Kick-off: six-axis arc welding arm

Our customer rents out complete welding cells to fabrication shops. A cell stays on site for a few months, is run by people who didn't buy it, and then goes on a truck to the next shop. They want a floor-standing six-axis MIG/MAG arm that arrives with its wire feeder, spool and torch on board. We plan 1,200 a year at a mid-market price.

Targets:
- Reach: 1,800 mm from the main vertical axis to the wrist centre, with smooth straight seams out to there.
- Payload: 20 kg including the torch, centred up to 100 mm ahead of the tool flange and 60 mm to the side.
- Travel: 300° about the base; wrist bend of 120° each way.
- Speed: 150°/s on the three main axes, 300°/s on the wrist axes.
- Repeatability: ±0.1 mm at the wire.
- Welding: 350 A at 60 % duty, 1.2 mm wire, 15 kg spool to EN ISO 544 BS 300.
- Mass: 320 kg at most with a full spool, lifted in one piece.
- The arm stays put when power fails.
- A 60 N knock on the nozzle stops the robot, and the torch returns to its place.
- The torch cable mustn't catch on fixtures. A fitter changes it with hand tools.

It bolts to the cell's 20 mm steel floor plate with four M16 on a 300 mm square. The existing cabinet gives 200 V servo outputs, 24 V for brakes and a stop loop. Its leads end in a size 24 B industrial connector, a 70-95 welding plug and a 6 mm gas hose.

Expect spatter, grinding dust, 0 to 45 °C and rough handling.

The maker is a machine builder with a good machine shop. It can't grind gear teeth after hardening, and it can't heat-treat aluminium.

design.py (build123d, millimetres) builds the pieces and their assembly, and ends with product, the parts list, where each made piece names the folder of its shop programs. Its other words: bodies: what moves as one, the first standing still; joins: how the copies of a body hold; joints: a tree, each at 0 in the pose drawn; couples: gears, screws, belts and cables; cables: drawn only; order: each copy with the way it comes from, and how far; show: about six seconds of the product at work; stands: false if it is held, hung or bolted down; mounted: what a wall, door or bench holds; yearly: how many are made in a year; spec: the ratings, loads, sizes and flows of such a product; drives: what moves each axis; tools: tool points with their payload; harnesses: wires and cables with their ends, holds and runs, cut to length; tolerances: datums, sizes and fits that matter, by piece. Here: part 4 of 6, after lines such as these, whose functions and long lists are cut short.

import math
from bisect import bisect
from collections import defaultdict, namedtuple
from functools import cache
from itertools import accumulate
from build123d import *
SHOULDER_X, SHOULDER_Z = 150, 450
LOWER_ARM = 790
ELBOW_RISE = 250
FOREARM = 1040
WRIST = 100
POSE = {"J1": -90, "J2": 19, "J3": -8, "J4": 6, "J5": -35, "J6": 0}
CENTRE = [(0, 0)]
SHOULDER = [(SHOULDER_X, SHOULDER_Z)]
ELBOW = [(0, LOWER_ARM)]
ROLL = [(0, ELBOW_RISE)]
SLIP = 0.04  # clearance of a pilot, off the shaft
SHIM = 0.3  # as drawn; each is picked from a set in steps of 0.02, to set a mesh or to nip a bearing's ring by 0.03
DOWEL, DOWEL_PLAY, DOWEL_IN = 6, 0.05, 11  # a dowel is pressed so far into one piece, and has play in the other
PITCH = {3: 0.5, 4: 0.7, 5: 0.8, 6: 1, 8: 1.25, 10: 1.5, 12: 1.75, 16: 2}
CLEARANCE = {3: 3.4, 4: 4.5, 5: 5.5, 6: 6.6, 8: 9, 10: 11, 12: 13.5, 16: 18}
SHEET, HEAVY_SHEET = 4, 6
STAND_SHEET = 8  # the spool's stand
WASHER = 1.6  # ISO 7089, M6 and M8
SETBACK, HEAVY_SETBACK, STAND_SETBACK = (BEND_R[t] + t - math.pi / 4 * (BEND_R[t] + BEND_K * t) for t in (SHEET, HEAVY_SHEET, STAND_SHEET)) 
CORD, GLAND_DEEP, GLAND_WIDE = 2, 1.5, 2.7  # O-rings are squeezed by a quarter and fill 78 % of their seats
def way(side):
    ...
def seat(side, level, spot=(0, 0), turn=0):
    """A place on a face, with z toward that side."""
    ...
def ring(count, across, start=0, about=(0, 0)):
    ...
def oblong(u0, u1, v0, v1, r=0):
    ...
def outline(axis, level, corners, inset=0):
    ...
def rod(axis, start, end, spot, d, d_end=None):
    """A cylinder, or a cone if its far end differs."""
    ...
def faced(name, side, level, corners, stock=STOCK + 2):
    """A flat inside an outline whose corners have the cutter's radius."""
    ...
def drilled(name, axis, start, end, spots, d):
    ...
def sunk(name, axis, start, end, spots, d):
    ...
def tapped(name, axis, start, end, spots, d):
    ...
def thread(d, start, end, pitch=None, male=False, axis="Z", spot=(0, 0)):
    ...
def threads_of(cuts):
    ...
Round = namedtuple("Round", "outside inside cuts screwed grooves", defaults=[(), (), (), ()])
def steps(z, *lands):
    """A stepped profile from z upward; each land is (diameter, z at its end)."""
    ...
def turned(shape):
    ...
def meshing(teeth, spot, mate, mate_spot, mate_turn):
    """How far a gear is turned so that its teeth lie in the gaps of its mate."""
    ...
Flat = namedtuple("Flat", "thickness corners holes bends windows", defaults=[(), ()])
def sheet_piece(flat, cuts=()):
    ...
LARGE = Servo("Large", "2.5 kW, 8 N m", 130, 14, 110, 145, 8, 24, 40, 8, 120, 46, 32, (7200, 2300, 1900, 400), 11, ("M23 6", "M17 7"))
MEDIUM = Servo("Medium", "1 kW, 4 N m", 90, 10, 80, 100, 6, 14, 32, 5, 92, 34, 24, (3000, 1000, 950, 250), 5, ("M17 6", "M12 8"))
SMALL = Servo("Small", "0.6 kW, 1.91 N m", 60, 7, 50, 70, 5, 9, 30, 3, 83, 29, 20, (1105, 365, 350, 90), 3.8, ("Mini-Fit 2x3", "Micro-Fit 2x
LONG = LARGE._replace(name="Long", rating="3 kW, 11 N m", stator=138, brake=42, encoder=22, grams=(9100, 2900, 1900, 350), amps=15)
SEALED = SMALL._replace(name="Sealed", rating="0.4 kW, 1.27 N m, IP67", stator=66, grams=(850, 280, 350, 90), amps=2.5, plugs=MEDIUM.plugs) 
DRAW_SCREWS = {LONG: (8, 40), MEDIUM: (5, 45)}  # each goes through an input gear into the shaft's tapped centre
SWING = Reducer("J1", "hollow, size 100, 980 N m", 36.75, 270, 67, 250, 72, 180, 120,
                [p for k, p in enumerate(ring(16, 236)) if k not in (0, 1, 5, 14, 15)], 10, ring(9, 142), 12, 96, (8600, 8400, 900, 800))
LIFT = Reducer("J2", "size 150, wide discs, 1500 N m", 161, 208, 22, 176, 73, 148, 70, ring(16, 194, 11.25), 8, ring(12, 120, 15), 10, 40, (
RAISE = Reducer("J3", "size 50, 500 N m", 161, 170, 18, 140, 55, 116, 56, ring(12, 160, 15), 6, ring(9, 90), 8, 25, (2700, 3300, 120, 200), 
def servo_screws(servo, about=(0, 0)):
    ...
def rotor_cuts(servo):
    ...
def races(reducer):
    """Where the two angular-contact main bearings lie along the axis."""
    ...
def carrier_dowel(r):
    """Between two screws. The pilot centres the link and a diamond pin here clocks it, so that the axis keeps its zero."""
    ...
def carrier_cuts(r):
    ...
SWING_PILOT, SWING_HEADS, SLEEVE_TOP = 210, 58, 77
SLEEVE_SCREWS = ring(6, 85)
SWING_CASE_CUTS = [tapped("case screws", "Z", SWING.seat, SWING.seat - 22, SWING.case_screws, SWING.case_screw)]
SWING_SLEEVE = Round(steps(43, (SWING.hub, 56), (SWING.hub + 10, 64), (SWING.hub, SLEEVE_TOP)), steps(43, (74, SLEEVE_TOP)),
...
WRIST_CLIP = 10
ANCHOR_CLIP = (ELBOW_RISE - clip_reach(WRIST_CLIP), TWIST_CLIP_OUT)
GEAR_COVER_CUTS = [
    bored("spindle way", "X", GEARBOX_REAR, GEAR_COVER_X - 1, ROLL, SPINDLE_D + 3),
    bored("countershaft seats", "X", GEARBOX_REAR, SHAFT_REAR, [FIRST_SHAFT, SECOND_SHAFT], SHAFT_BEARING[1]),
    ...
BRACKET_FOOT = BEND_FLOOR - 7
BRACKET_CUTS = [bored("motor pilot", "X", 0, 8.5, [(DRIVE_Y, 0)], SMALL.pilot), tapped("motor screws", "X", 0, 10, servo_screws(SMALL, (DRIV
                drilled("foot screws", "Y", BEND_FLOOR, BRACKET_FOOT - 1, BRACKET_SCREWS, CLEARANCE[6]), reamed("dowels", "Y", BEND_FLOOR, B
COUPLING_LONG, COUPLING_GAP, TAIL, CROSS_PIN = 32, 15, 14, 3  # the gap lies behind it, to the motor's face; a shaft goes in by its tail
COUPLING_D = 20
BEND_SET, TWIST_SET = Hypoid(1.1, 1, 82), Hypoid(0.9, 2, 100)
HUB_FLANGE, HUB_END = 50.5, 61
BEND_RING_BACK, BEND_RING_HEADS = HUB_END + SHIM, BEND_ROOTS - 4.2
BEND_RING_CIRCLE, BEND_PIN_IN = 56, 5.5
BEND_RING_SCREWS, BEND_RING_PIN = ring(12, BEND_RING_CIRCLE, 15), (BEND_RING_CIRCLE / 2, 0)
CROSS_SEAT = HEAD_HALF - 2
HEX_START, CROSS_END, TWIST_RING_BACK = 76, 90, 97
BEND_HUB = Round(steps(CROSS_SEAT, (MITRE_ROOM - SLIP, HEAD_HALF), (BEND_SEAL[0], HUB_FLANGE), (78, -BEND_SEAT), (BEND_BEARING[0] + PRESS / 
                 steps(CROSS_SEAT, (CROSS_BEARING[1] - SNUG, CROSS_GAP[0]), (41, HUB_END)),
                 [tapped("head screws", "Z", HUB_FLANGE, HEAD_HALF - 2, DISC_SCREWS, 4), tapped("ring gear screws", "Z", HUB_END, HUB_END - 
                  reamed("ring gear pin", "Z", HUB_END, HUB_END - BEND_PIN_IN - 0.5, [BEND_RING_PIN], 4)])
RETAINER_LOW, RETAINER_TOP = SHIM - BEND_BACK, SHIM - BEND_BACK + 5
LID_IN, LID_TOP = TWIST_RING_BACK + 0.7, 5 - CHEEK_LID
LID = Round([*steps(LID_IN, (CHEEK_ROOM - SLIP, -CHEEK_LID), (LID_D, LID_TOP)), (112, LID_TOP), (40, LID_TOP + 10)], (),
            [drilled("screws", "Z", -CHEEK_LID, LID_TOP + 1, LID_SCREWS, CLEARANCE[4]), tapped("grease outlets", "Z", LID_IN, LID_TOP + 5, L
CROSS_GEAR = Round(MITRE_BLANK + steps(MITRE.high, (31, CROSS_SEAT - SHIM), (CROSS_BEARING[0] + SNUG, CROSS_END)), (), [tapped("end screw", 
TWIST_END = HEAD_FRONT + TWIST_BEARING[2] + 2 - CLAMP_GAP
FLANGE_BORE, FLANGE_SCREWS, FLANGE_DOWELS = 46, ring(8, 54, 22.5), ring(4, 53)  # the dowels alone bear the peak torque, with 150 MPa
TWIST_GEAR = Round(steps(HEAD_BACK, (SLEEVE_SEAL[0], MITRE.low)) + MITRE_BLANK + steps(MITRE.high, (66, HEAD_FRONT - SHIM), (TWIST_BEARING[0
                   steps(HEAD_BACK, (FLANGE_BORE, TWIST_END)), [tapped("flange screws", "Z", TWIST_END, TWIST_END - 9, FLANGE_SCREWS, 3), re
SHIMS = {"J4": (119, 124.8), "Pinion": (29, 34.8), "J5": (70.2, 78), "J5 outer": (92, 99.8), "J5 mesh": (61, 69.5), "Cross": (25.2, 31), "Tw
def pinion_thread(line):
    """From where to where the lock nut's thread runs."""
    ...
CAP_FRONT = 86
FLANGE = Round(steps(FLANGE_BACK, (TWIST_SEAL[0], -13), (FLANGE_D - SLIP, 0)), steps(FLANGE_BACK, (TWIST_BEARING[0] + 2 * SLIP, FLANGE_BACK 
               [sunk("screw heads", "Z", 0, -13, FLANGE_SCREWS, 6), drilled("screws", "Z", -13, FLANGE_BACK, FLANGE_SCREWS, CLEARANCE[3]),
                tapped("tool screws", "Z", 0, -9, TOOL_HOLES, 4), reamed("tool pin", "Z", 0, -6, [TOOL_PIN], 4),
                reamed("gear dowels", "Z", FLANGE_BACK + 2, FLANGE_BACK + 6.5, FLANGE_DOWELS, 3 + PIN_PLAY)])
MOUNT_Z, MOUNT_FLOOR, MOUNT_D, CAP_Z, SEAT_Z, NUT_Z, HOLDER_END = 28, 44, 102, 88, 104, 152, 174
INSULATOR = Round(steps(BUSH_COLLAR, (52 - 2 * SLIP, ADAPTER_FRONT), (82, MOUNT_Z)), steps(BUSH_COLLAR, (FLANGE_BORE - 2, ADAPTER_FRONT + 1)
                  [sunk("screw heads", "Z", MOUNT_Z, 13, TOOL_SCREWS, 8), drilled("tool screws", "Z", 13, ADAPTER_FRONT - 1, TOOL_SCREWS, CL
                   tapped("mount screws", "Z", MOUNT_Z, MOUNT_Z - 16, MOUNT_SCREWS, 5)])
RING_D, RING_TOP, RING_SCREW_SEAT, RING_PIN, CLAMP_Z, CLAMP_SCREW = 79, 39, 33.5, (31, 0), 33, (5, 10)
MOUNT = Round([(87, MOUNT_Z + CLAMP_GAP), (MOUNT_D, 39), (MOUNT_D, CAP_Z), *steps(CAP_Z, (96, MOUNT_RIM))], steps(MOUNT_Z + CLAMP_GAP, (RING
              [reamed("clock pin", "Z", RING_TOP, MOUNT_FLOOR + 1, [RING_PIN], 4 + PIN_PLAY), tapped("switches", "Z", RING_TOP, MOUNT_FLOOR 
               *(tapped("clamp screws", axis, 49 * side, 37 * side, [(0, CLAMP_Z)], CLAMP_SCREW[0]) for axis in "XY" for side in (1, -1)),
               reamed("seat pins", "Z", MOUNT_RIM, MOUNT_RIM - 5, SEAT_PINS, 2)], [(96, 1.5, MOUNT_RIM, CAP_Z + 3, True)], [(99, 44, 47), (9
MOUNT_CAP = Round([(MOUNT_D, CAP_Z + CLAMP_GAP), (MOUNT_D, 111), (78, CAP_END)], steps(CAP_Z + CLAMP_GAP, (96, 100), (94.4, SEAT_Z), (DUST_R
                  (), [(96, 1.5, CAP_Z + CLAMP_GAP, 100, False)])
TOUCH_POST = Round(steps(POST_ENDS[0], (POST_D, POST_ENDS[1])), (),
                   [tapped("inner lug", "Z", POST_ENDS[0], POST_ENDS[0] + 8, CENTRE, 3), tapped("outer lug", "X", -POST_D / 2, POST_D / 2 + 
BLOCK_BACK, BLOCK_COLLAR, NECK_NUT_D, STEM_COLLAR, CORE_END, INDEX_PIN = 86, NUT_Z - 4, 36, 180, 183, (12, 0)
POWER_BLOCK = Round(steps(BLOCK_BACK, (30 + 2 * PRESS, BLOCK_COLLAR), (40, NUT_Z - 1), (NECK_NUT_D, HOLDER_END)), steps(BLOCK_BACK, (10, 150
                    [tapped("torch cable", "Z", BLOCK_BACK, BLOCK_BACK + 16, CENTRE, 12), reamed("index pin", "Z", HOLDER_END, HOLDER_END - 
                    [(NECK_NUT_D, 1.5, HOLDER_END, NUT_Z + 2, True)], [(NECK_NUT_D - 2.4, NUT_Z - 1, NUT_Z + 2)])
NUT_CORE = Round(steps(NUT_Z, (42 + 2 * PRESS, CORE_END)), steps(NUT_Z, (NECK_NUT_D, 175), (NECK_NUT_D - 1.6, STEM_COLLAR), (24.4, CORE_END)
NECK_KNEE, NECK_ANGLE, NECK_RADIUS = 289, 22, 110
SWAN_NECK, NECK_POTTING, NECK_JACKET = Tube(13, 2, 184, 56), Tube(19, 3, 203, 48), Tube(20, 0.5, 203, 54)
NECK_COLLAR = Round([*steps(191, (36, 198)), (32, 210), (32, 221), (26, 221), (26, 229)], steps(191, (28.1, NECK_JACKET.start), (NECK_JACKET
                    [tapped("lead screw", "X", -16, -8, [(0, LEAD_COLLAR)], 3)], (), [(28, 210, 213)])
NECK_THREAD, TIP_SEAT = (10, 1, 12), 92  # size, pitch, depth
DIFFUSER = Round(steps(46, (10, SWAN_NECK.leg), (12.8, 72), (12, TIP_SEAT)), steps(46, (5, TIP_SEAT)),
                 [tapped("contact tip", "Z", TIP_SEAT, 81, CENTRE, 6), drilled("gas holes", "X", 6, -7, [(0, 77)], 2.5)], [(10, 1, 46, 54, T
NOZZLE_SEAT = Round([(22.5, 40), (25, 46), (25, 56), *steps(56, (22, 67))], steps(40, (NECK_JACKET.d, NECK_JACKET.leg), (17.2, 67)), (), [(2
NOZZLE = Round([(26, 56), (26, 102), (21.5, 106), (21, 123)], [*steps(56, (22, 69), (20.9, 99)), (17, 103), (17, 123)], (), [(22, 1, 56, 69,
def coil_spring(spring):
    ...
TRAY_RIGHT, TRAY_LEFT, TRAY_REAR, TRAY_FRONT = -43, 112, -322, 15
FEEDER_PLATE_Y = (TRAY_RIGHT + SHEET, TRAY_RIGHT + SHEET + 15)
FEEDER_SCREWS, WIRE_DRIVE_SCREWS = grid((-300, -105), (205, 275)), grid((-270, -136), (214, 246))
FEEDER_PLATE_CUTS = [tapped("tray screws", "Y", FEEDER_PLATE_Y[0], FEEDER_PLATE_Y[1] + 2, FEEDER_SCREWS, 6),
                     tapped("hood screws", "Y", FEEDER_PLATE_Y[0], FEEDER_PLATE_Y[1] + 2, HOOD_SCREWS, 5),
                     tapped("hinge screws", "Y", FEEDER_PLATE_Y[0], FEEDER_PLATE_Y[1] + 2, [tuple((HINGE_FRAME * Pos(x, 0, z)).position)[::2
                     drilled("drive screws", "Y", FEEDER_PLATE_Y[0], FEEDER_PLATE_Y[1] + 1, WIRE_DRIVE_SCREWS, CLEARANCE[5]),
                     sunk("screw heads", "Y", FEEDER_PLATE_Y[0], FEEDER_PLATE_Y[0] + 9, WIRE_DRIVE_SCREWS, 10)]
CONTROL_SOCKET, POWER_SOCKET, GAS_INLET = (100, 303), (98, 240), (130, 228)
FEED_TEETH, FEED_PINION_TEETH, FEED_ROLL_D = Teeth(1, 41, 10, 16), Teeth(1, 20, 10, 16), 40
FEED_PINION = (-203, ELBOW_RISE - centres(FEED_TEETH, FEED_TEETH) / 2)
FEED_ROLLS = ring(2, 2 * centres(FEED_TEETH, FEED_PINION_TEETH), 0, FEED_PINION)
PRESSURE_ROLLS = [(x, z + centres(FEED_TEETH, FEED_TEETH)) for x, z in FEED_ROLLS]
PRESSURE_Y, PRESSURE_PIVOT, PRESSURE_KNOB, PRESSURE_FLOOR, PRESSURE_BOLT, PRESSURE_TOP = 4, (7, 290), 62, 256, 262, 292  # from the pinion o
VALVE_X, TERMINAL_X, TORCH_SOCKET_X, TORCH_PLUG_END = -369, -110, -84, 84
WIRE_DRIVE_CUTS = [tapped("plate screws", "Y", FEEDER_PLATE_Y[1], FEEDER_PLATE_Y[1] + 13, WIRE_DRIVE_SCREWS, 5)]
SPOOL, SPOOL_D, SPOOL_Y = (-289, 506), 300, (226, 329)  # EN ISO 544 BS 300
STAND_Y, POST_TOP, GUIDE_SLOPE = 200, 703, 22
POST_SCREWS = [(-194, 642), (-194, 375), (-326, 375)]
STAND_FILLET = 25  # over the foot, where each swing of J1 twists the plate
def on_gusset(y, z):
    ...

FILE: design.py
# The stand's flat is seen from the right, the post's from the left.
STAND = Flat(STAND_SHEET, [(-345, 300, 4), (*on_gusset(160, 300), STAND_FILLET), (*on_gusset(140, 252), 6), (*on_gusset(8, 252), 6), (*on_gusset(8, 285), 10), (*on_gusset(180, 665), 4), (-345, 665, 4)],
             [(CLEARANCE[10], [on_gusset(*p) for p in STAND_SCREWS] + POST_SCREWS + [SPOOL]), (48, [on_gusset(*p) for p in ((149, 480), (138, 420), (126, 360))])],
             [((LUG_X - STAND_SETBACK, 1), (LUG_X - STAND_SETBACK, 0), 90)])


def on_guide_arm(x, y):
    return -x, POST_TOP - 2 * HEAVY_SETBACK + (y - STAND_Y)


GUIDE_BEND_X, GUIDE_REACH, GUIDE_Y = -378, 56, 332
POST = Flat(HEAVY_SHEET, [(168, 350, 6), (362, 350, 6), (*on_guide_arm(-362, 305), 6), (*on_guide_arm(-468, 305), 8), (*on_guide_arm(-468, 358), 8), (*on_guide_arm(-310, 358), 30),
                    (310, 684, 4), (232, 662, 10), (168, 662, 6)],
            [(CLEARANCE[10], [(-x, z) for x, z in POST_SCREWS]), (16.3, [(-SPOOL[0], SPOOL[1]), on_guide_arm(GUIDE_BEND_X - GUIDE_REACH, GUIDE_Y)])],
            [((-GUIDE_BEND_X, 1), (-GUIDE_BEND_X, 0), GUIDE_SLOPE), ((0, POST_TOP - HEAVY_SETBACK), (1, POST_TOP - HEAVY_SETBACK), 90)])
POST_Y, HUB_Y, BRAKE_FLOOR, KNOB_Y = STAND_Y + HEAVY_SHEET, (214, 342.5), 318, 343
# The knob is screwed tight on the spindle's shoulder. Its spring presses the hub on the felt with 65 N, and the spool drags with about 1 N m
BRAKE_SPRING = {"wire": 2.5, "outer": 33, "active_coils": 3, "free_length": 38, "fitted_length": KNOB_Y - BRAKE_FLOOR - 1}
SPOOL_SPINDLE = Round(steps(STAND_Y + 0.5, (16, POST_Y), (50, HUB_Y[0] - 2), (25 - SLIP, KNOB_Y), (10, KNOB_Y + 13)), (), [tapped("screw", "Z", STAND_Y + 0.5, STAND_Y + 25, CENTRE, 10)],
                      [(10, PITCH[10], KNOB_Y + 13, KNOB_Y + 3, True)], [(7.8, KNOB_Y, KNOB_Y + 3)])
SPOOL_HUB = Round(steps(HUB_Y[0], (80, SPOOL_Y[0]), (51, SPOOL_Y[1] - 3), (48, HUB_Y[1])), steps(HUB_Y[0], (25.15, BRAKE_FLOOR), (35.5, HUB_Y[1])),
                  [sunk("flutes", "Z", SPOOL_Y[1], SPOOL_Y[0] + 30, ring(8, 64.4), 16)], [(48, 1.5, HUB_Y[1], SPOOL_Y[1], True)], [(45.6, SPOOL_Y[1] - 3, SPOOL_Y[1])])
HUB_NUT = Round(steps(0, (60, 10)), steps(0, (48, 10)), (), [(48, 1.5, 10, 0, False)])
BRAKE_KNOB = Round([(38, 0), (38, 8), (26, 32)], (), [tapped("spindle", "Z", 0, 15.5, CENTRE, 10), drilled("eye", "X", 7, -8, [(0, 25.5)], 7),
                                                      *(faced("wing", "+Z", 6, oblong(x, x + 18, -28, 28, 6), 26) for x in (-25, 7))])
# The welding wire is live: hub, guide bush and its washer insulate it from the stand.
GUIDE_TOP = 0.4 - HEAVY_SHEET
GUIDE_BUSH = Round(steps(GUIDE_TOP, (16, 0), (28, 20)), steps(GUIDE_TOP, (8.5, 20)), [tapped("fitting", "Z", GUIDE_TOP, 23.5, CENTRE, 10)])


def make_stand():
    return sheet_piece(STAND)


def make_post():
    return sheet_piece(POST)


def make_spool_spindle():
    return turned(SPOOL_SPINDLE)


def make_spool_hub():
    return turned(SPOOL_HUB)


def make_hub_nut():
    return turned(HUB_NUT)


def make_brake_spring():
    return coil_spring(BRAKE_SPRING)


def make_brake_knob():
    return turned(BRAKE_KNOB)


def make_guide_bush():
    return turned(GUIDE_BUSH)


def make_liner_fitting():
    return turned(Round(steps(-24, (10, 0), (16, 7), (11, 30)), steps(-24, (2, 30))))


BASKET_CORE = 90


def make_basket():
    sides = (SPOOL_Y[0] + 2, SPOOL_Y[1] - 2)
    with BuildPart() as basket:
        for z in sides:
            revolve(Face(outline("Y", 0, oblong(SPOOL_D / 2 - 4, SPOOL_D / 2, z - 2, z + 2, 1.4))), Axis.Z)
            add(Pos(0, 0, z - 2) * make_washer(51.5, 60, 4))
            with PolarLocations(0, 8, 10):
                add(rod("X", BASKET_CORE + 0.3, SPOOL_D / 2 - 2, (0, z), 3.4))
            with PolarLocations(0, 2, 100):
                add(rod("X", 28, BASKET_CORE - 0.3, (0, z), 3))
        with PolarLocations(BASKET_CORE, 8, 10):
            add(rod("Z", SPOOL_Y[0] + 0.1, SPOOL_Y[1] - 0.1, (0, 0), 4.4))
    return basket.part


def make_wire_coil():
    with BuildPart() as coil:
        revolve(Face(outline("Y", 0, oblong(BASKET_CORE + 2.2, 134, SPOOL_Y[0] + 3.7, SPOOL_Y[1] - 3.7, 3))), Axis.Z)
    return coil.part


# ---------------------------------------------------------------- the links' frames
FLOOR_PLATE = 20  # the cell's steel plate that the floor bolts go into; it is no part of the robot
FLOOR = Pos(0, 0, FLOOR_PLATE)
TURRET = FLOOR * Rot(0, 0, POSE["J1"])
ARM = TURRET * Pos(SHOULDER_X, 0, SHOULDER_Z) * Rot(0, POSE["J2"], 0)
HOUSING = ARM * Pos(0, 0, LOWER_ARM) * Rot(0, -POSE["J3"], 0)
FORE = HOUSING * Pos(0, 0, ELBOW_RISE) * Rot(POSE["J4"], 0, 0)
CHEEK = FORE * Pos(FOREARM, 0, 0)
HEAD = CHEEK * Rot(0, -POSE["J5"], 0)
TOOL = HEAD * Pos(WRIST, 0, 0) * Rot(POSE["J6"], 0, 0) * Rot(0, 90, 0)
FLANGE_PLACE = TOOL * Rot(0, 0, 90)
KNEE = TOOL * Pos(0, 0, NECK_KNEE) * Rot(0, NECK_ANGLE, 0)


def point(frame, *p):
    return [round(v, 3) for v in (frame * Pos(*p)).position]


def heading(frame, side):
    return [round(v, 6) for v in (frame * Pos(way(side) if isinstance(side, str) else Vector(side).normalized())).position - frame.position]


# ---------------------------------------------------------------- the list of pieces
YELLOW, BLACK, GRAPHITE = "#f5cf00 paint", "#19191b paint", "#35363a paint"
GEAR_STEEL, CAST_ALLOY, ALLOY, MILD, ACETAL = "case-hardening steel 16MnCr5", "aluminium A356", "aluminium 6061-T6", "mild steel S235", "acetal (POM)"
pieces = {}

def threads_in(features):
    if isinstance(features, Round):
        return threads_of(features.cuts) + [thread(d, start, end, pitch, male) for d, pitch, start, end, male in features.screwed]
    return threads_of(features)


def made(name, material, finish, features=()):
    pieces[name] = {"folder": name.lower().replace(" ", "_"), "material": material, "finish": finish, "threads": threads_in(features)}


def bought(name, what, material, finish, grams, threads=()):
    pieces[name] = {"bought": what, "material": material, "finish": finish, "grams": grams, "threads": list(threads)}


made("Base", "cast iron", "#26262a paint", BASE_CUTS)
made("Turret", "ductile iron", YELLOW, TURRET_CUTS)
made("Lower arm", "ductile iron", YELLOW, ARM_CUTS)
made("Elbow housing", CAST_ALLOY, YELLOW, ELBOW_CUTS)
made("Forearm", CAST_ALLOY, YELLOW, FOREARM_CUTS)
made("Cheek", CAST_ALLOY, GRAPHITE, CHEEK_CUTS)
made("Head", CAST_ALLOY, GRAPHITE, HEAD_CUTS)
made("Shoulder cover", "ABS V0", "#f5cf00 plastic")
made("Elbow cover", "ABS V0", "#f5cf00 plastic")
made("Bay cover", "ABS V0", "#f5cf00 plastic")
made("Facet cover", "ABS V0", "#19191b plastic")
made("Hood", "ABS V0", "#222225 plastic")
made("Cable tube", "steel C45", "blackened steel")
made("Centre gear", GEAR_STEEL, "ground steel")
made("Swing pinion", GEAR_STEEL, "ground steel", SWING_PINION)
made("Stop plate", MILD, "blackened steel")
made("Stop pin", "alloy steel 42CrMo4", "blackened steel")
made("Lift stop", "alloy steel 42CrMo4", "blackened steel", LIFT_STOP)
made("Deck bracket", MILD, YELLOW)
made("Socket bracket", MILD, YELLOW)
made("Panel", MILD, BLACK, PANEL_CUTS)
made("Outrigger", MILD, BLACK)
made("Arm lid", MILD, YELLOW)
made("Roll hub", "steel C45", "blackened steel")
made("Roll spindle", "steel C45", "blackened steel")
made("Roll gear", GEAR_STEEL, "ground steel")
made("Scissor gear", GEAR_STEEL, "ground steel")
made("Scissor spring", "spring steel", "steel")
made("Bearing ring", ALLOY, BLACK)
bought("First countershaft", "pinion shaft, 18 teeth of module 1.25, case-hardened, with ground teeth", "steel", "ground steel", 137)
made("Second countershaft", GEAR_STEEL, "ground steel")
bought("Counter wheel", "spur gear, 56 teeth of module 1.25, bore 16, case-hardened, with ground teeth", "steel", "ground steel", 369)
bought("Roll pinion", "motor pinion, 18 teeth of module 1.25, bore 9 with keyway, case-hardened, with ground teeth", "steel", "ground steel", 55, threads_in(ROLL_PINION))
made("Gear cover", ALLOY, BLACK, GEAR_COVER_CUTS)
made("Wire anchor", MILD, BLACK)
made("Torch pipe", ALLOY, "aluminium")
made("Motor bracket", ALLOY, "aluminium", BRACKET_CUTS)
made("Drive shaft", "steel C45", "blackened steel")
made("Bend hub", "steel C45", "blackened steel", BEND_HUB)
made("Bend retainer", "steel C45", "blackened steel")
made("Cheek lid", ALLOY, GRAPHITE, LID)
made("Cross gear", GEAR_STEEL, "ground steel", CROSS_GEAR)
made("Cross spacer", "steel C45", "steel")
made("Twist gear", GEAR_STEEL, "ground steel", TWIST_GEAR)
made("Twist retainer", ALLOY, "aluminium")
made("Head cap", ALLOY, GRAPHITE)
made("Flange", "steel C45", "blackened steel", FLANGE)
made("Adapter", ALLOY, "aluminium")
made("Wrist bush", ACETAL, "black plastic")
made("Insulator", "phenolic laminate", "#35363a plastic", INSULATOR)
made("Mount", ALLOY, "#48484c paint", MOUNT)
made("Mount cap", "phenolic laminate", "#19191b plastic", MOUNT_CAP)
made("Mount spring", "spring steel", "steel")
made("Seat ring", "alloy steel 42CrMo4", "blackened steel")
made("Touch post", "brass C360", "brass", TOUCH_POST)
made("Holder", "phenolic laminate", "#19191b plastic")
made("Power block", "brass C360", "brass", POWER_BLOCK)
made("Neck stem", "brass C360", "brass")
made("Collar bush", "phenolic laminate", "#19191b plastic")
made("Nut core", "brass C360", "brass", NUT_CORE)
made("Neck nut", "phenolic laminate", "#35363a plastic")
made("Neck collar", "brass C360", "nickel", NECK_COLLAR)
made("Neck jacket", "stainless steel 304", "stainless steel")
made("Swan neck", "copper", "copper")
pieces["Swan neck"]["threads"] = [{"male": False, "d": NECK_THREAD[0], "pitch": NECK_THREAD[1],
                                   "from": point(TOOL.inverse() * KNEE, 0, 0, SWAN_NECK.leg), "to": point(TOOL.inverse() * KNEE, 0, 0, SWAN_NECK.leg - NECK_THREAD[2])}]
made("Diffuser", "copper", "copper", DIFFUSER)
made("Nozzle insulator", "PTFE", "white plastic")
made("Nozzle seat", "copper", "copper", NOZZLE_SEAT)
made("Nozzle", "copper", "nickel", NOZZLE)
made("Tray", MILD, GRAPHITE)
made("Feeder plate", ACETAL, "black plastic", FEEDER_PLATE_CUTS)
made("Door", "PC", "#3c3c42 plastic")
made("Stand", MILD, BLACK)
made("Post", MILD, BLACK)
made("Spool spindle", ALLOY, "aluminium", SPOOL_SPINDLE)
made("Spool hub", ACETAL, "black plastic", SPOOL_HUB)
made("Hub nut", ACETAL, "black plastic", HUB_NUT)
made("Brake spring", "spring steel", "steel")
made("Brake knob", ACETAL, "#e0381e plastic", BRAKE_KNOB)
made("Guide bush", ACETAL, "black plastic", GUIDE_BUSH)
made("Bay gasket", "foam", "black rubber")  # closed-cell CR
made("Pinion spacer", ALLOY, "aluminium")
made("Mount ring", "steel C45", "blackened steel")
made("Ball plate", "alloy steel 42CrMo4", "blackened steel")
made("Thrust sleeve", "steel C45", "steel")

for servo in (LARGE, LONG, MEDIUM, SEALED, SMALL):
    for part, finish, grams in zip(("stator", "rotor", "brake", "encoder"), (BLACK, "steel", GRAPHITE, "#c0281e plastic"), servo.grams):
        bought(f"{servo.name} {part}", f"AC servo motor, frame {servo.frame}, 200 V, {servo.rating}, with 24 V spring brake and absolute encoder", "steel", finish, grams,
               threads_of(rotor_cuts(servo) if part == "rotor" else ()))
for reducer in (SWING, LIFT, RAISE):
    what = f"cycloidal reducer, {reducer.rating}, {reducer.ratio} to 1"
    bought(f"{reducer.name} case", what, "steel", "blackened steel", reducer.grams[0], threads_of(SWING_CASE_CUTS if reducer is SWING else ()))
    bought(f"{reducer.name} carrier", what, "steel", "blackened steel", reducer.grams[1], threads_of(carrier_cuts(reducer)))
    bought(f"{reducer.name} input gear", what, "steel", "ground steel", reducer.grams[2], threads_in(SWING_SLEEVE if reducer is SWING else ()))
    bought(f"{reducer.name} main bearing", what, "bearing steel", "ground steel", reducer.grams[3])
BEARINGS = {
    "J4": (ROLL_BEARING, "angular contact ball bearing 71820 AC, 100 x 125 x 13, matched back to back", 310),
    "Countershaft": (SHAFT_BEARING, "ball bearing 6901, 12 x 24 x 6", 11),
    "Last": (LAST_BEARING, "ball bearing 6301, 12 x 37 x 12, 9.7 kN, 4.2 kN static", 60),
    "Pinion": (PINION_BEARING, "angular contact ball bearing 7202 B, 15 x 35 x 11, 8.8 kN, matched back to back", 45),
    "Cross": (CROSS_BEARING, "ball bearing 6005, 25 x 47 x 12, clearance C2", 80),
    "J5": (BEND_BEARING, "crossed roller bearing 70 x 100 x 13, 19.4 kN, 27.7 kN static", 350),
    "J6": (TWIST_BEARING, "crossed roller bearing 60 x 76 x 8, 8.7 kN", 90),
}
for name, (_, what, grams) in BEARINGS.items():
    bought(f"{name} outer ring", what, "bearing steel", "ground steel", grams / 2)
    bought(f"{name} inner ring", what, "bearing steel", "ground steel", grams / 2)
SEALS = {"J1": TUBE_SEAL, "J2": LIFT_SEAL, "J3": RAISE_SEAL, "J4": ROLL_SEAL, "Spindle": SPINDLE_SEAL, "Pinion": PINION_SEAL, "J5": BEND_SEAL, "J6": TWIST_SEAL, "Sleeve": SLEEVE_SEAL}
for name, size in SEALS.items():
    bought(f"{name} seal", "rotary shaft seal {} x {} x {}, type A, nbr".format(*size), "rubber", "black rubber", round((size[1] ** 2 - size[0] ** 2) * size[2] / 650))
bought("Lifting eye", "eye bolt DIN580 M8, 140 kg, steel C15E", "steel", YELLOW, 60, [thread(8, 0, -13, male=True)])
bought("J2 buffer", "polyurethane stop buffer 46 x 32 with steel sleeve", "steel", "#35363a rubber", 110)
bought("J3 buffer", f"polyurethane stop buffer {RAISE_BUFFER_D} x {RAISE_BUFFER_HIGH} with steel sleeve", "steel", "#35363a rubber", 32)
bought("Nose bearing", "drawn cup needle roller bearing HK 1816, 18 x 24 x 16, 11.6 kN", "bearing steel", "ground steel", 18)
bought("Lid bearing", "drawn cup needle roller bearing HK 2012, 20 x 26 x 12, 8.6 kN", "bearing steel", "ground steel", 14)
bought("Lock nut", "self-locking bearing nut KM 2, M15 x 1", "steel", "blackened steel", 10, [thread(LOCK_NUT[0], 0, LOCK_NUT[2], 1)])
for name, (bore, outside) in SHIMS.items():
    bought(f"{name} shim", f"shim ring {bore} x {outside} x {SHIM}, from a graded set", "steel", "steel", round((outside ** 2 - bore ** 2) * SHIM / 162, 1))
for name, size in WAVE_WASHERS.items():
    bought(f"{name} wave washer", "wave washer for ball bearings, {} x {} x {}, 2.5 high when free".format(*size), "spring steel", "blackened steel", round((size[1] ** 2 - size[0] ** 2) * size[2] / 162, 1))
    pieces[f"{name} wave washer"]["flexible"] = True
bought("Coupling", "backlash-free jaw coupling 20 x 32, bores 9 with keyway, 5 N m", "aluminium", "aluminium", 20)
bought("Low screw", "low head cap screw DIN 7984 M10 x 25, class 10.9", "steel", "blackened steel", 22, [thread(10, 0, -25, male=True)])
bought("Grease nipple", "grease nipple DIN 71412 A M6", "steel", "brass", 3, [thread(6, 0, -5.5, male=True)])
bought("Main socket", "heavy-duty bulkhead socket, size 24 B, six modules: 2 x 4 contacts 40 A 830 V for 6 mm2, 2 x 12 of 10 A 250 V, 17 of 10 A 160 V, 25 of 4 A 50 V, in a frame with an earth terminal", "aluminium", "grey paint", 420)
bought("Battery box", "panel battery box with four 1.5 V C cells, 6 V", "ABS", "black plastic", 340)
bought("Weld socket", "insulated welding panel socket 70-95, 400 A", "brass", "black plastic", 110, [thread(20, 0, -22, 1.5, True)])
bought("Gas socket", "bulkhead push-in fitting for 6 mm hose", "brass", "brass", 25, [thread(12, 0, -22, 1, True)])
bought("Socket nut", "panel nut M20x1.5", "brass", "brass", 10, [thread(20, 0, 5, 1.5)])
bought("Gas nut", "panel nut M12x1", "brass", "brass", 4, [thread(12, 0, 4, 1)])
for name, gear, line, grams in (("J5", BEND_SET, BEND_LINE, (305, 250)), ("J6", TWIST_SET, TWIST_LINE, (305, 435))):
    what = f"hypoid reducer gear set, lapped pair, module {gear.module}, {gear.count // gear.starts} to 1"
    bought(f"{name} hypoid pinion", what, "steel", "ground steel", grams[0], [thread(LOCK_NUT[0], *pinion_thread(line), 1, True)])
    bought(f"{name} hypoid ring", what, "steel", "ground steel", grams[1])
bought("Brake washer", "shim ring DIN 988 25 x 35 x 1", "steel", "steel", 4)
bought("Earth lock washer", "serrated lock washer DIN 6798 A 6.4, for the earth lug", "spring steel", "zinc steel", 0.4)
bought("Diamond pin", "diamond locating pin, head 8 g6 x 9, shank 6 p6 x 11, hardened", "steel", "ground steel", 4.7)
bought("Small diamond pin", "diamond locating pin, head 5 g6 x 6, shank 4 p6 x 5.5, hardened", "steel", "ground steel", 1.1)
bought("Cross pin", "slotted spring pin ISO 8752 3 x 20, heavy duty", "spring steel", "blackened steel", 0.7)
bought("Crash switch", "plunger switch M6, normally closed, 24 V 0.5 A, 8 mm of overtravel, with leads", "steel", "nickel", 18, [thread(6, 0, RING_TOP - MOUNT_FLOOR + 0.5, male=True)])
bought("Cable end", "swivel end of the torch cable, M12 with gas seal, 500 A, with a JST GH socket for its three control leads", "brass", "brass", 160, [thread(12, BLOCK_BACK, BLOCK_BACK + 12, male=True)])
bought("Dust ring", "silicone foam ring 60 x 74 x 6", "foam", "black rubber", 3)
bought("Clamp screw", "set screw with cone point ISO 4027 M5 x 10", "steel", "zinc steel", 1.1, [thread(CLAMP_SCREW[0], 0, -CLAMP_SCREW[1], male=True)])
bought("Bay grommet", "split sealing grommet for an 18 mm hole, with a hole for each wire, IP65", "rubber", "black rubber", 4)
bought("Backshell", "backshell M20x1.5 with sealing washer and cable gland, IP67", "brass", "nickel", 35, [thread(SOCKET_THREAD, 0, 9, 1.5)])
bought("Neck potting", "two-part silicone potting compound, 250 C", "silicone", "white rubber", 22)
bought("Contact tip", "MIG contact tip M6, for 1.2 mm wire", "copper", "copper", 12, [thread(6, 0, -8, male=True)])
WIRE_DRIVE = "four-roll wire drive with 42 V 100 W motor, gearbox, encoder, sprung pressure arms and gas valve"
bought("Wire drive", WIRE_DRIVE, "aluminium", GRAPHITE, 3620, threads_of(WIRE_DRIVE_CUTS) + [thread(40, TORCH_SOCKET_X, TORCH_SOCKET_X - 14, 2, True, "X", ROLL[0])]
       + [thread(23, TERMINAL_X, TERMINAL_X - 14, 1, False, "X", spot) for spot in (CONTROL_SOCKET, POWER_SOCKET)] + [thread(12, VALVE_X, VALVE_X + 10, 1, False, "X", GAS_INLET)])
bought("Feed pinion", WIRE_DRIVE, "steel", "ground steel", 50)
bought("Feed roll", WIRE_DRIVE, "steel", "ground steel", 240)
bought("Pressure roll", WIRE_DRIVE, "steel", "ground steel", 230)
bought("Pressure arm", WIRE_DRIVE, "aluminium", GRAPHITE, 100)
bought("Pressure knob", WIRE_DRIVE, "steel", "#c0281e plastic", 40)
for name in ("Hinge leaf", "Hinge flap"):
    bought(name, "torque hinge, 60 wide, 0.8 N m, with a stop at 110 degrees", "steel", BLACK, 32)
bought("Torch plug", "central torch connector with strain relief, 500 A", "brass", "#222225 plastic", 420, [thread(40, TORCH_SOCKET_X - 10, TORCH_SOCKET_X, 2)])
bought("Control plug", "circular plug M23, 8 pins", "brass", "nickel", 130, [thread(23, 0, -12, 1, True)])
bought("Line plug", "circular plug M23, 8 pins, black", "aluminium", "#222225 paint", 90, [thread(23, 0, -12, 1, True)])
bought("Line socket", "circular panel socket M23, 8 pins, IP67", "brass", "nickel", 60, [thread(SOCKET_THREAD, 0, -12, 1.5, True), thread(23, SOCKET_FACE, 1.5, 1)])
bought("Power plug", "angled welding cable plug with boot, 400 A", "brass", "#4a4442 rubber", 260, [thread(23, 0, -12, 1, True)])
bought("Friction washer", "felt friction washer 26 x 50 x 2", "felt", "grey felt", 2)
bought("Liner fitting", "wire liner quick coupling M10", "brass", "brass", 25, [thread(10, 0, -24, male=True)])
bought("Basket", "welding wire 1.2 mm on a BS 300 basket spool, 15 kg", "steel", "copper", 430)
bought("Wire coil", "welding wire 1.2 mm on a BS 300 basket spool, 15 kg", "steel", "copper", 15000)
for name, what in (("Floor washer", "ISO7089 M16"), ("Set screw", "ISO4026 M6x8"), ("Vent plug", "ISO4026 M8x10"), ("Dowel", "ISO2338 6x20"), ("Tool pin", "ISO2338 4x10"),
                   ("Post nut", "ISO4032 M10"), ("Post washer", "ISO7089 M10"), ("Clip nut", "ISO4032 M6"), ("Guide washer", "NYLON M10"), ("Pinion screw", "ISO4026 M4x5"), ("Small dowel", "ISO2338 4x12"),
                   ("Index pin", "ISO2338 3x8"), ("Seat pin", "ISO2338 2x8"), ("Ball", "BALL 6"), ("Washer M6", "ISO7089 M6"), ("Washer M8", "ISO7089 M8"), ("Door nut", "ISO4032 M4")):
    pieces[name] = {"bought": what}
pieces["Post screw"] = {"bought": "ISO4762 M10x30", "finish": "zinc steel"}

# ---------------------------------------------------------------- the copies, in the order of assembly
# Screws are of class 12.9 and go in with thread locker, which also seals those that reach a gear room.
# In iron and steel they are tightened to their class. In light alloy: M3 0.8, M4 2, M5 4, M6 7 and M8 17 N m, over two diameters of thread where they carry load;
# the M6 of the J3 case and of the forearm's root have three diameters and take 13 N m, which is 12 kN, half of what strips them.
# Fixed faces of gear rooms that have no O-ring get anaerobic flange sealant; "glue" is anaerobic retaining compound.
places, bodies, joins, benches = defaultdict(list), defaultdict(list), [], [[]]
bodies["base"] = []


def copy(name, body, place):
    places[name].append(place)
    bodies[body].append(f"{name}-{len(places[name])}")
    return bodies[body][-1]


def step(copies, frame, side, travel=None):
    benches[-1].append({"put": copies, "from": heading(frame, side), "travel": travel or 120})
    return copies


def follow(copies, frame, path):
    benches[-1].append({"put": copies, "path": [list(Vector(point(frame, *move)) - frame.position) for move in path]})
    return copies


def put(name, body, place, side="+Z", travel=None):
    """One copy, brought in along its own axes."""
    return step([copy(name, body, place)], place, side, travel)[0]


def screws(d, length, body, frame, side, level, spots, finish="blackened steel", lead=30, path=()):
    name = f"Screw M{d}x{length}"
    pieces[name] = {"bought": f"ISO4762 M{d}x{length}", "finish": finish}
    copies = [copy(name, body, frame * seat(side, level, spot)) for spot in spots]
    return follow(copies, frame, path) if path else step(copies, frame, side, length + lead)


def join(a, b, how="press"):
    joins.append([a, b, how])


def aside():
    benches.append([])


def bring(group, frame, side, travel=None, path=()):
    """Brings in what was built aside."""
    steps_aside = benches.pop()
    benches[-1].append({"group": group, "steps": steps_aside})
    if path:
        follow(["@" + group], frame, path)
    else:
        step(["@" + group], frame, side, travel)


def bearing(name, housing_body, shaft_body, place, shaft, side="+Z", travel=None, how="press"):
    rings = step([copy(f"{name} outer ring", housing_body, place), copy(f"{name} inner ring", shaft_body, place)], place, side, travel)
    join(rings[1], shaft, how)
    return rings[0]


def seal(name, body, place, housing, side):
    join(put(f"{name} seal", body, place, side), housing)


def o_ring(bore, body, place, side="+Z", travel=None):
    pieces[f"O-ring {bore}"] = {"bought": f"ORING {bore}x{CORD}", "finish": "black rubber"}
    put(f"O-ring {bore}", body, place, side, travel)


def dowel(name, body, place, host):
    join(put(name, body, place, travel=30), host)


def shim(name, body, place, side="+Z"):
    put(f"{name} shim", body, place, side, 60)


def cross_pin(axis, x, line, coupling):
    join(put("Cross pin", f"{axis} rotor", FORE * seat("-Y", line[0] + COUPLING_D / 2, (x, line[1])), travel=40), coupling)


def motor(servo, body, axis, place, spin=0):
    parts = [copy(f"{servo.name} {part}", body, place) for part in ("stator", "brake", "encoder")]
    rotor = copy(f"{servo.name} rotor", f"{axis} rotor", place * Rot(0, 0, spin))
    step(parts + [rotor], place, "-Z")
    motors[axis] = Motor(servo, body, place, *parts, rotor)
    return rotor


def geared_motor(reducer, servo, body, place, motor_face):
    """The input gear goes on at the bench, with no press, so the motor's bearings take no load. Sealant under the screw's head keeps the grease out of the keyway."""
    axis = reducer.name
    aside()
    motor(servo, body, axis, place)
    put(f"{axis} input gear", f"{axis} rotor", place)
    screws(*DRAW_SCREWS[servo], f"{axis} rotor", place, "+Z", input_gear_end(reducer, motor_face), CENTRE)
    bring(f"{axis} motor", place, "-Z")


def motor_screws(axis, length):
    m = motors[axis]
    for spot in servo_screws(m.servo):  # each is laid into its corner of the motor from the side
        screws(m.servo.screw, length, m.body, m.place, "-Z", -m.servo.flange, [spot], lead=3)


def reducer_parts(r, case_body, carrier_body, case_place, carrier_place):
    return [copy(f"{r.name} case", case_body, case_place), copy(f"{r.name} carrier", carrier_body, carrier_place),
            *(copy(f"{r.name} main bearing", case_body, case_place * Pos(0, 0, low)) for low, _ in races(r))]


def loop(name, bore, body, place, path=((0, 0, 40),)):
    """A loop clamp; it becomes a hold of a harness."""
    bought(f"Clip {bore}", f"rubber-lined cable clip DIN 3016, {bore} mm, for M6", "steel", "zinc steel", 6 + bore // 2)
    holds[name] = {"by": follow([copy(f"Clip {bore}", body, place)], place, path)[0], "at": point(place, clip_reach(bore), 0, bore / 2 + CLIP_BAND + 1.5), "along": heading(place, "+Y")}


def clip(name, bore, body, place, on_sheet=False, slide=None, weld=0):
    """A loop clamp with its screw, and a nut behind sheet. The weld cable's own clamp, of bore weld, shares the screw, and points the other way."""
    loop(name, bore, body, place)
    if weld:
        loop(f"weld {name}", weld, body, place * seat("+Z", CLIP_TAB, turn=180))
    screw = screws(6, (10, 12, 16)[on_sheet + bool(weld)], body, place, "+Z", CLIP_TAB * (1 + bool(weld)), CENTRE, "zinc steel")[0]
    if slide:  # the nut is slid in along the sheet
        return follow([copy("Clip nut", body, place * seat("-Z", -SHEET))], place, [(0, 0, -10), (0, slide, 0)])[0]
    return put("Clip nut", body, place * seat("-Z", -SHEET), travel=10) if on_sheet else screw


def line_socket(name, flat, body, bracket, side, level):
    """A bracket with its socket and plug; gives the socket's place."""
    put(name, body, bracket, travel=60)
    screws(5, 12, body, bracket, "+Z", SHEET, flat.holes[0][1])
    place = bracket * seat(side, level, (0, SOCKET_RISE))
    put("Line socket", body, place, travel=20)
    put("Backshell", body, place * seat("-Z", -SHEET), travel=10)
    put("Line plug", body, place * Pos(0, 0, SOCKET_FACE), travel=16)
    return place

Motor = namedtuple("Motor", "servo body place stator brake encoder rotor")
motors, holds = {}, {}

# Base and J1
# The robot is built on an open stand, so that the base is reached from below until its harnesses are in. It is bolted to the floor last.
put("Base", "base", FLOOR)
join(put("Cable tube", "base", FLOOR), "Base-1", "glue")
BASE_DECK, TURRET_DECK = (frame * Pos(0, 0, BASE_TOP) for frame in (FLOOR, TURRET))
put("Stop pin", "base", BASE_DECK * Pos(STOP_PIN_SPOT))
put("Stop plate", "base", BASE_DECK)
screws(8, 25, "base", BASE_DECK, "+Z", STOP_PLATE_T, STOP_SCREWS)
dowel("Diamond pin", "base", BASE_DECK * seat("+Z", -DOWEL_IN, carrier_dowel(SWING)), "Base-1")
o_ring(SWING.spigot, "base", BASE_DECK * Pos(0, 0, -GLAND_DEEP / 2), travel=140)
step(reducer_parts(SWING, "turret", "base", TURRET_DECK, BASE_DECK) + [copy("J1 input gear", "J1 centre", TURRET_DECK)], FLOOR, "+Z", 140)
screws(12, 80, "base", BASE_DECK, "+Z", SWING_HEADS, SWING.carrier_screws)
CENTRE_GEAR_PLACE = TURRET_DECK * Pos(0, 0, SLEEVE_TOP - 2)
put("Centre gear", "J1 centre", CENTRE_GEAR_PLACE)
screws(5, 20, "J1 centre", CENTRE_GEAR_PLACE, "+Z", CENTRE_TEETH.high, SLEEVE_SCREWS)
o_ring(SWING_PILOT, "turret", TURRET * Pos(0, 0, TURRET_LOW + GLAND_DEEP / 2))
LIFT_MOTOR = TURRET * seat("-Y", LIFT_MOTOR_Y, SHOULDER[0], 90)
aside()
put("Turret", "turret", TURRET)
seal("J1", "turret", TURRET * seat("-Z", GEAR_ROOM + TUBE_SEAL[2]), "Turret-1", "+Z")
seal("J2", "turret", LIFT_MOTOR * Pos(0, 0, LIFT_SEAL_SEAT - LIFT_SEAL[2]), "Turret-1", "-Z")
screws(10, 16, "turret", TURRET, "-Z", TURRET_LOW, [TURRET_STOP])
bring("turret", TURRET, "+Z")
screws(10, 30, "turret", TURRET, "+Z", LEDGE_TOP - 5, HIGH_SCREWS)
step([copy("Low screw", "turret", TURRET * seat("+Z", LEDGE_RELIEF - 1, spot)) for spot in LOW_SCREWS], TURRET, "+Z", 60)
put("Lift stop", "turret", TURRET * seat("+Z", LUG_TOP, LIFT_STOP_SPOT))
put("Washer M8", "turret", TURRET * seat("+Z", EYE_SEAT, EYE_SPOT))
put("Lifting eye", "turret", TURRET * seat("+Z", EYE_SEAT + 1.6, EYE_SPOT, 80))
SWING_MOTOR_PLACE = TURRET * seat("-Z", DECK_SEAT, SWING_MOTOR)
SWING_SPIN = -meshing(SWING_TEETH, SWING_MOTOR, CENTRE_TEETH, (0, 0), 0)
PINION_PLACE = SWING_MOTOR_PLACE * Rot(0, 0, SWING_SPIN) * Pos(0, 0, SWING_PINION_Z)
aside()
motor(LARGE, "turret", "J1", SWING_MOTOR_PLACE, SWING_SPIN)
put("Swing pinion", "J1 rotor", PINION_PLACE)
put("Set screw", "J1 rotor", PINION_PLACE * seat("+Y", 20, (0, -11)))
bring("J1 motor", TURRET, "+Z", 300)
motor_screws("J1", 25)

# Shoulder and lower arm
LIFT_PLACE = TURRET * seat("+Y", ARM_FACE, SHOULDER[0])
OUTRIGGER_PLACE = TURRET * Pos(0, 0, LEDGE_TOP - 4)
put("Outrigger", "turret", OUTRIGGER_PLACE)
screws(6, 16, "turret", OUTRIGGER_PLACE, "+Z", SHEET, OUTRIGGER_SCREWS)
o_ring(LIFT.body, "turret", TURRET * seat("-Y", LIFT_SEAT + GLAND_DEEP / 2, SHOULDER[0]))
step(reducer_parts(LIFT, "turret", "arm", LIFT_PLACE, ARM * seat("+Y", ARM_FACE)), LIFT_PLACE, "-Z", 200)
screws(8, 30, "turret", LIFT_PLACE, "-Z", LIFT.heads, LIFT.case_screws)
geared_motor(LIFT, LONG, "turret", LIFT_MOTOR, LIFT_MOTOR_Y)
motor_screws("J2", 25)
aside()
put("Lower arm", "arm", ARM)
for level, spot in ARM_DOWELS:
    dowel("Diamond pin", "arm", ARM * seat("+Y", level - DOWEL_IN, spot), "Lower arm-1")
bring("lower arm", ARM, "-Y")
screws(10, 35, "arm", ARM, "-Y", LIFT_WEB, LIFT.carrier_screws)
put("J2 buffer", "arm", ARM * seat("+Y", ARM_FACE, ARM_BUFFER))
screws(12, 35, "arm", ARM, "+Y", ARM_FACE + 20, [ARM_BUFFER])
screws(12, 16, "arm", ARM, "+Y", ARM_FACE, RAISE_STOPS)
for window in ARM_WINDOWS:
    lid = ARM * seat("-Y", ARM_SEAT, window)
    put("Arm lid", "arm", lid)
    screws(5, 10, "arm", lid, "+Z", ARM_LID.thickness, ARM_LID_SCREWS)

# Elbow with J3 and J4
RAISE_PLACE, RAISE_MOTOR = HOUSING * seat("+Y", ARM_FACE), HOUSING * seat("-Y", RAISE_MOTOR_Y)
ROLL_AXIS, ROLL_LINE = FORE * seat("+X", 0), HOUSING * seat("+X", 0, ROLL[0])
SECOND_SPIN = meshing(PINION_TEETH, SECOND_SHAFT, ROLL_TEETH, ROLL[0], POSE["J4"])
FIRST_SPIN = meshing(PINION_TEETH, FIRST_SHAFT, WHEEL_TEETH, SECOND_SHAFT, SECOND_SPIN)
ROLL_SPIN = meshing(PINION_TEETH, ROLL_MOTOR, WHEEL_TEETH, FIRST_SHAFT, FIRST_SPIN)
ROLL_MOTOR_PLACE = HOUSING * seat("+X", GEAR_COVER_X, ROLL_MOTOR)
aside()
put("Elbow housing", "elbow", HOUSING)
seal("J3", "elbow", RAISE_MOTOR * Pos(0, 0, 8), "Elbow housing-1", "-Z")
o_ring(RAISE.body, "elbow", HOUSING * seat("-Y", RAISE_SEAT + GLAND_DEEP / 2))
step(reducer_parts(RAISE, "elbow", "arm", RAISE_PLACE, ARM * seat("+Y", ARM_FACE, ELBOW[0])), RAISE_PLACE, "-Z")
screws(6, 25, "elbow", RAISE_PLACE, "-Z", RAISE.heads, RAISE.case_screws)
put("J3 buffer", "elbow", HOUSING * seat("-Y", RAISE_SEAT, RAISE_BUFFER))
screws(12, 30, "elbow", HOUSING, "-Y", RAISE_SEAT - RAISE_BUFFER_HIGH + 12, [RAISE_BUFFER])
geared_motor(RAISE, MEDIUM, "elbow", RAISE_MOTOR, RAISE_MOTOR_Y)
motor_screws("J3", 20)
aside()
put("Roll hub", "forearm", ROLL_AXIS)
for x in (ROLL_SEAT + ROLL_BEARING[2], ROLL_SEAT):
    bearing("J4", "elbow", "forearm", ROLL_AXIS * Pos(0, 0, x), "Roll hub-1", "-Z")
for side, level in (("+Z", HUB_FRONT - DOWEL_IN), ("-Z", HUB_REAR + DOWEL_IN)):
    dowel("Dowel", "forearm", ROLL_AXIS * seat(side, level, ROOT_DOWEL), "Roll hub-1")
bring("roll hub", HOUSING, "+X")
shim("J4", "elbow", ROLL_LINE * Pos(0, 0, RING_SPIGOT - SHIM))
put("Bearing ring", "elbow", ROLL_LINE)
screws(5, 30, "elbow", ROLL_LINE, "+Z", RING_HEADS, ROLL_RING_SCREWS)
seal("J4", "elbow", ROLL_LINE * seat("-Z", RING_FRONT - 1), "Bearing ring-1", "-Z")
COUNTERSHAFTS = [(f"{name} countershaft", f"J4 {name.lower()} shaft", teeth, HOUSING * seat("+X", 0, spot, spin))
                 for name, teeth, spot, spin in (("Second", SECOND_TEETH, SECOND_SHAFT, SECOND_SPIN), ("First", FIRST_TEETH, FIRST_SHAFT, FIRST_SPIN))]
for kind, (name, body, teeth, line) in zip(("Last", "Countershaft"), COUNTERSHAFTS):
    put(f"{kind} wave washer", "elbow", line * seat("-Z", sum(FRONT_JOURNALS[teeth]) + WAVE_ROOM), travel=100)
    bearing(kind, "elbow", body, line * Pos(0, 0, FRONT_JOURNALS[teeth][0]), f"{name}-1", "-Z", 90, "glue")
aside()
put("Roll spindle", "forearm", ROLL_AXIS)
put("Scissor gear", "forearm", ROLL_AXIS * Pos(0, 0, SCISSOR_X), "-Z")
step([copy("Scissor spring", "forearm", ROLL_AXIS * Rot(0, 0, 90 * k) * seat("+Y", -SCISSOR_SPRING["fitted_length"] / 2, (SCISSOR_RADIUS, SCISSOR_X))) for k in range(4)], ROLL_AXIS, "-Z")
join("Roll spindle-1", put("Roll gear", "forearm", ROLL_AXIS * Pos(0, 0, ROLL_GEAR_X), "-Z"))
bring("roll spindle", HOUSING, "-X", 170)
aside()
put("Forearm", "forearm", FORE)
join(put("Torch pipe", "forearm", ROLL_AXIS, "-Z"), "Forearm-1", "glue")
for line in (BEND_LINE, TWIST_LINE):
    seal("Pinion", "forearm", FORE * seat("+X", PINION_SEAL_X, line), "Forearm-1", "+Z")
holds["grommet"] = {"by": put("Bay grommet", "forearm", FORE * seat("+X", BAY_REAR, GROMMET_SPOT), travel=20), "at": point(FORE, BAY_REAR - 5, *GROMMET_SPOT), "along": heading(FORE, "+X")}
join("Bay grommet-1", "Forearm-1")
clip("bay", WRIST_CLIP, "forearm", FORE * seat("-Y", BAY_FLOOR, BAY_CLIPS[0], 65))
clip("bay front", 8, "forearm", FORE * seat("-Y", BAY_FLOOR, BAY_CLIPS[1], 105))
bring("forearm", FORE, "+X", 240)
screws(6, 90, "forearm", FORE, "-X", SPINDLE_WEB, ROOT_SCREWS)
for name, body, teeth, line in COUNTERSHAFTS:
    aside()
    join(put(name, body, line), put("Counter wheel", body, line * Pos(0, 0, teeth.low - 17), "-Z"))
    bring(body, HOUSING, "-X", 90)
for name, body, _, line in COUNTERSHAFTS:
    bearing("Countershaft", "elbow", body, line * Pos(0, 0, SHAFT_REAR), f"{name}-1", "-Z", 30, "glue")
for spot in GEAR_COVER_PINS:
    dowel("Dowel", "elbow", HOUSING * seat("-X", GEARBOX_REAR + 9, spot), "Elbow housing-1")
put("Gear cover", "elbow", HOUSING, "-X", 40)
screws(5, 20, "elbow", HOUSING, "-X", GEAR_COVER_X, GEAR_COVER_SCREWS)
seal("Spindle", "elbow", ROLL_LINE * Pos(0, 0, GEAR_COVER_X + 0.5), "Gear cover-1", "-Z")
aside()
ROLL_PINION_PLACE = ROLL_MOTOR_PLACE * Rot(0, 0, ROLL_SPIN) * Pos(0, 0, ROLL_PINION_Z)
join(motor(SEALED, "elbow", "J4", ROLL_MOTOR_PLACE, ROLL_SPIN), put("Roll pinion", "J4 rotor", ROLL_PINION_PLACE))
put("Pinion screw", "J4 rotor", ROLL_PINION_PLACE * seat("+Y", 9.5, ROLL_SET_SCREW))
bring("J4 motor", HOUSING, "-X", path=[(-36, 0, 0), (0, -140, 0)])
motor_screws("J4", 16)
bring("upper arm", HOUSING, "+Y", 150)
screws(8, 45, "arm", ARM * Pos(0, 0, LOWER_ARM), "-Y", ARM_WEB, RAISE.carrier_screws)
ANCHOR_PLACE = HOUSING * seat("-X", GEAR_COVER_X, (0, 2 * ELBOW_RISE))
aside()
put("Wire anchor", "elbow", ANCHOR_PLACE)
clip("anchor", WRIST_CLIP, "elbow", ANCHOR_PLACE * seat("+X", TWIST_CLIP_Y, ANCHOR_CLIP), on_sheet=True)
bring("anchor", HOUSING, "-X", 20)
screws(5, 12, "elbow", HOUSING, "-X", GEAR_COVER_X - SHEET, ANCHOR_SCREWS)

# Wrist
BEND_AXIS, CHEEK_AXIS, TWIST_AXIS, HEAD_AXIS = HEAD * seat("-Y", 0), CHEEK * seat("-Y", 0), TOOL * Pos(0, 0, -WRIST), HEAD * seat("+X", 0)
CROSS_AXIS = BEND_AXIS * Rot(0, 0, -POSE["J6"])
aside()
put("Cheek", "forearm", CHEEK)
for spot in CHEEK_DOWELS:
    dowel("Dowel", "forearm", CHEEK * seat("-X", CHEEK_ROOT + 12, spot), "Cheek-1")
for spot in (BEND_LINE, TWIST_LINE):
    join(put("Nose bearing", "forearm", CHEEK * seat("+X", NOSE_REAR, spot), "-Z", 220), "Cheek-1")
seal("J5", "forearm", CHEEK_AXIS * Pos(0, 0, -CHEEK_FACE), "Cheek-1", "-Z")
aside()
# The bearing is pressed into the hub by its outer ring. The gear follows, against a tube that reaches the inner ring through the hub's bore.
join(put("Bend hub", "head", BEND_AXIS), bearing("Cross", "head", "J6 cross shaft", BEND_AXIS * Pos(0, 0, CROSS_SEAT), "Cross gear-1", "-Z"))
aside()
put("Cross gear", "J6 cross shaft", CROSS_AXIS)
shim("Cross", "J6 cross shaft", CROSS_AXIS * Pos(0, 0, CROSS_SEAT - SHIM))
bring("cross gear", CROSS_AXIS, "-Z")
put("Cross spacer", "J6 cross shaft", CROSS_AXIS)
bring("bend hub", CHEEK, "+Y")
bearing("J5", "forearm", "head", CHEEK_AXIS * Pos(0, 0, -BEND_SEAT), "Bend hub-1")
shim("J5 outer", "forearm", CHEEK_AXIS * Pos(0, 0, -BEND_BACK))
put("Bend retainer", "forearm", CHEEK_AXIS)
screws(4, 16, "forearm", CHEEK_AXIS, "+Z", RETAINER_TOP, BEND_RETAINER_SCREWS)
shim("J5 mesh", "head", BEND_AXIS * Pos(0, 0, HUB_END))
shim("J5", "head", BEND_AXIS * Pos(0, 0, -BEND_BACK))
dowel("Small diamond pin", "head", BEND_AXIS * seat("+Z", HUB_END - BEND_PIN_IN, BEND_RING_PIN), "Bend hub-1")
put("J5 hypoid ring", "head", BEND_AXIS)
screws(4, 12, "head", BEND_AXIS, "+Z", BEND_RING_HEADS, BEND_RING_SCREWS)
put("Thrust sleeve", "forearm", CHEEK * seat("+X", 0, BEND_LINE), "-Z", 200)
for axis, spot in (("J5", BEND_LINE), ("J6", TWIST_LINE)):
    line = CHEEK * seat("+X", 0, spot, 90)
    aside()
    shaft = put(f"{axis} hypoid pinion", f"{axis} rotor", line)
    for k in (1, 2):
        bearing("Pinion", "forearm", f"{axis} rotor", line * Pos(0, 0, THRUST_SEATS[spot] - k * PINION_BEARING[2]), shaft, "-Z", 220)
    put("Lock nut", f"{axis} rotor", line * Pos(0, 0, pinion_thread(spot)[1] - LOCK_NUT[2]), "-Z", 220)
    bring(f"{axis} pinion", CHEEK, "-X", 260)
    if axis == "J5":
        put("Pinion spacer", "forearm", line, "-Z", 200)
    shim("Pinion", "forearm", line * Pos(0, 0, CHEEK_ROOT), "-Z")
join(put("J6 hypoid ring", "J6 cross shaft", CROSS_AXIS), "Cross gear-1", "glue")  # the hexagon drives; the compound takes up its play
screws(8, 25, "J6 cross shaft", CROSS_AXIS, "+Z", TWIST_RING_BACK + 3, CENTRE)
aside()
join(put("Cheek lid", "forearm", CHEEK_AXIS), put("Lid bearing", "forearm", CHEEK_AXIS * Pos(0, 0, LID_IN), "-Z"))
bring("cheek lid", CHEEK, "-Y")
screws(4, 12, "forearm", CHEEK, "-Y", -LID_TOP, LID_SCREWS)
put("Head", "head", HEAD, "+Y")
screws(4, 20, "head", HEAD, "+Y", DISC_FACE - 5.5, DISC_SCREWS, "zinc steel")
seal("Sleeve", "head", HEAD_AXIS * Pos(0, 0, SLEEVE_SEAT), "Head-1", "+Z")
put("Twist gear", "torch", TWIST_AXIS)
put("Twist retainer", "head", HEAD_AXIS * Pos(0, 0, HEAD_FRONT - 4))
shim("J6", "head", HEAD_AXIS * Pos(0, 0, HEAD_FRONT - SHIM))
shim("Twist", "torch", TWIST_AXIS * Pos(0, 0, HEAD_FRONT - SHIM))
for spot in CAP_DOWELS:
    dowel("Tool pin", "head", HEAD * seat("+X", HEAD_FRONT - 5.5, spot), "Head-1")
bearing("J6", "head", "torch", HEAD_AXIS * Pos(0, 0, HEAD_FRONT), "Twist gear-1")
put("Head cap", "head", HEAD, "+X")
screws(5, 25, "head", HEAD, "+X", CAP_FRONT - 6, CAP_SCREWS)
seal("J6", "head", HEAD_AXIS * seat("-Z", CAP_FRONT - 1), "Head cap-1", "-Z")
for spot in FLANGE_DOWELS:
    dowel("Index pin", "torch", TWIST_AXIS * seat("+Z", TWIST_END - 4.5, spot), "Twist gear-1")
put("Flange", "torch", FLANGE_PLACE)
screws(3, 20, "torch", TOOL, "+Z", -13, FLANGE_SCREWS)
bring("wrist", CHEEK, "+X")
for d, length in ((8, 35), (6, 30)):
    step([copy(f"Washer M{d}", "forearm", FORE * seat("-X", BAY_FRONT, spot)) for spot in CHEEK_SCREWS[d]], FORE, "-X", 30)
    screws(d, length, "forearm", FORE, "-X", BAY_FRONT - WASHER, CHEEK_SCREWS[d])
WRIST_DRIVES = [("J5", BEND_MOTOR_X, BEND_LINE, 0), ("J6", TWIST_MOTOR_X, TWIST_LINE, 180)]
FRONT_COUPLING_X = BEND_MOTOR_X + COUPLING_GAP
for axis, _, line, _ in WRIST_DRIVES:
    cross_pin(axis, FRONT_COUPLING_X + COUPLING_LONG - TAIL / 2, line, put("Coupling", f"{axis} rotor", FORE * seat("+X", FRONT_COUPLING_X, line, 90), "-Z", 30))
for axis, x, line, lie in WRIST_DRIVES:
    if axis == "J6":
        aside()
        put("Drive shaft", "J6 rotor", FORE * seat("+X", x + COUPLING_GAP + COUPLING_LONG - TAIL, line, 90))
        cross_pin(axis, x + COUPLING_GAP + COUPLING_LONG - TAIL / 2, line, put("Coupling", "J6 rotor", FORE * seat("+X", x + COUPLING_GAP, line, 90), "-Z"))
        bring("drive shaft", FORE, "-X", path=[(-15.5, 0, 0), (0, -100, 0)])
        cross_pin(axis, FRONT_COUPLING_X + TAIL / 2, line, "Coupling-2")
    bracket = FORE * Pos(x, line[0] - DRIVE_Y, line[1])
    aside()
    put("Motor bracket", "forearm", bracket)
    motor(SMALL, "forearm", axis, FORE * seat("+X", x, line, lie), 90 - lie)
    motor_screws(axis, 16)
    bring(f"{axis} motor", FORE, "-X", path=[(-15.5, 0, 0), (0, -120, 0)])
    for spot in BRACKET_DOWELS:
        dowel("Small dowel", "forearm", bracket * seat("-Y", BEND_FLOOR + 6, spot), "Forearm-1")
    screws(6, 16, "forearm", bracket, "-Y", BRACKET_FOOT, BRACKET_SCREWS)

# Feeder
put("Tray", "elbow", HOUSING * Pos(0, 0, TRAY_SEAT))
screws(8, 20, "elbow", HOUSING, "+Z", TRAY_SEAT + SHEET, TRAY_SCREWS)
aside()
put("Feeder plate", "elbow", HOUSING)
drive_parts = [copy("Wire drive", "elbow", HOUSING), copy("Feed pinion", "feed", HOUSING * seat("+Y", 0, FEED_PINION))]
for k, (lower, upper) in enumerate(zip(FEED_ROLLS, PRESSURE_ROLLS), 1):
    spin = meshing(FEED_TEETH, lower, FEED_PINION_TEETH, FEED_PINION, 0)
    drive_parts += [copy("Feed roll", f"feed roll {k}", HOUSING * seat("+Y", 0, lower, -spin)),
                    copy("Pressure roll", f"pressure roll {k}", HOUSING * seat("+Y", 0, upper, -meshing(FEED_TEETH, upper, FEED_TEETH, lower, spin)))]
for turned_by in (0, 180):
    middle = HOUSING * Pos(FEED_PINION[0], PRESSURE_Y) * Rot(0, 0, turned_by)
    drive_parts += [copy("Pressure arm", "elbow", middle), copy("Pressure knob", "elbow", middle * Pos(PRESSURE_KNOB, 0))]
step(drive_parts, HOUSING, "+Y")
screws(5, 16, "elbow", HOUSING, "-Y", FEEDER_PLATE_Y[0] + 9, WIRE_DRIVE_SCREWS)
bring("feeder", HOUSING, "+Y", 200)
screws(6, 16, "elbow", HOUSING, "-Y", TRAY_RIGHT, FEEDER_SCREWS)
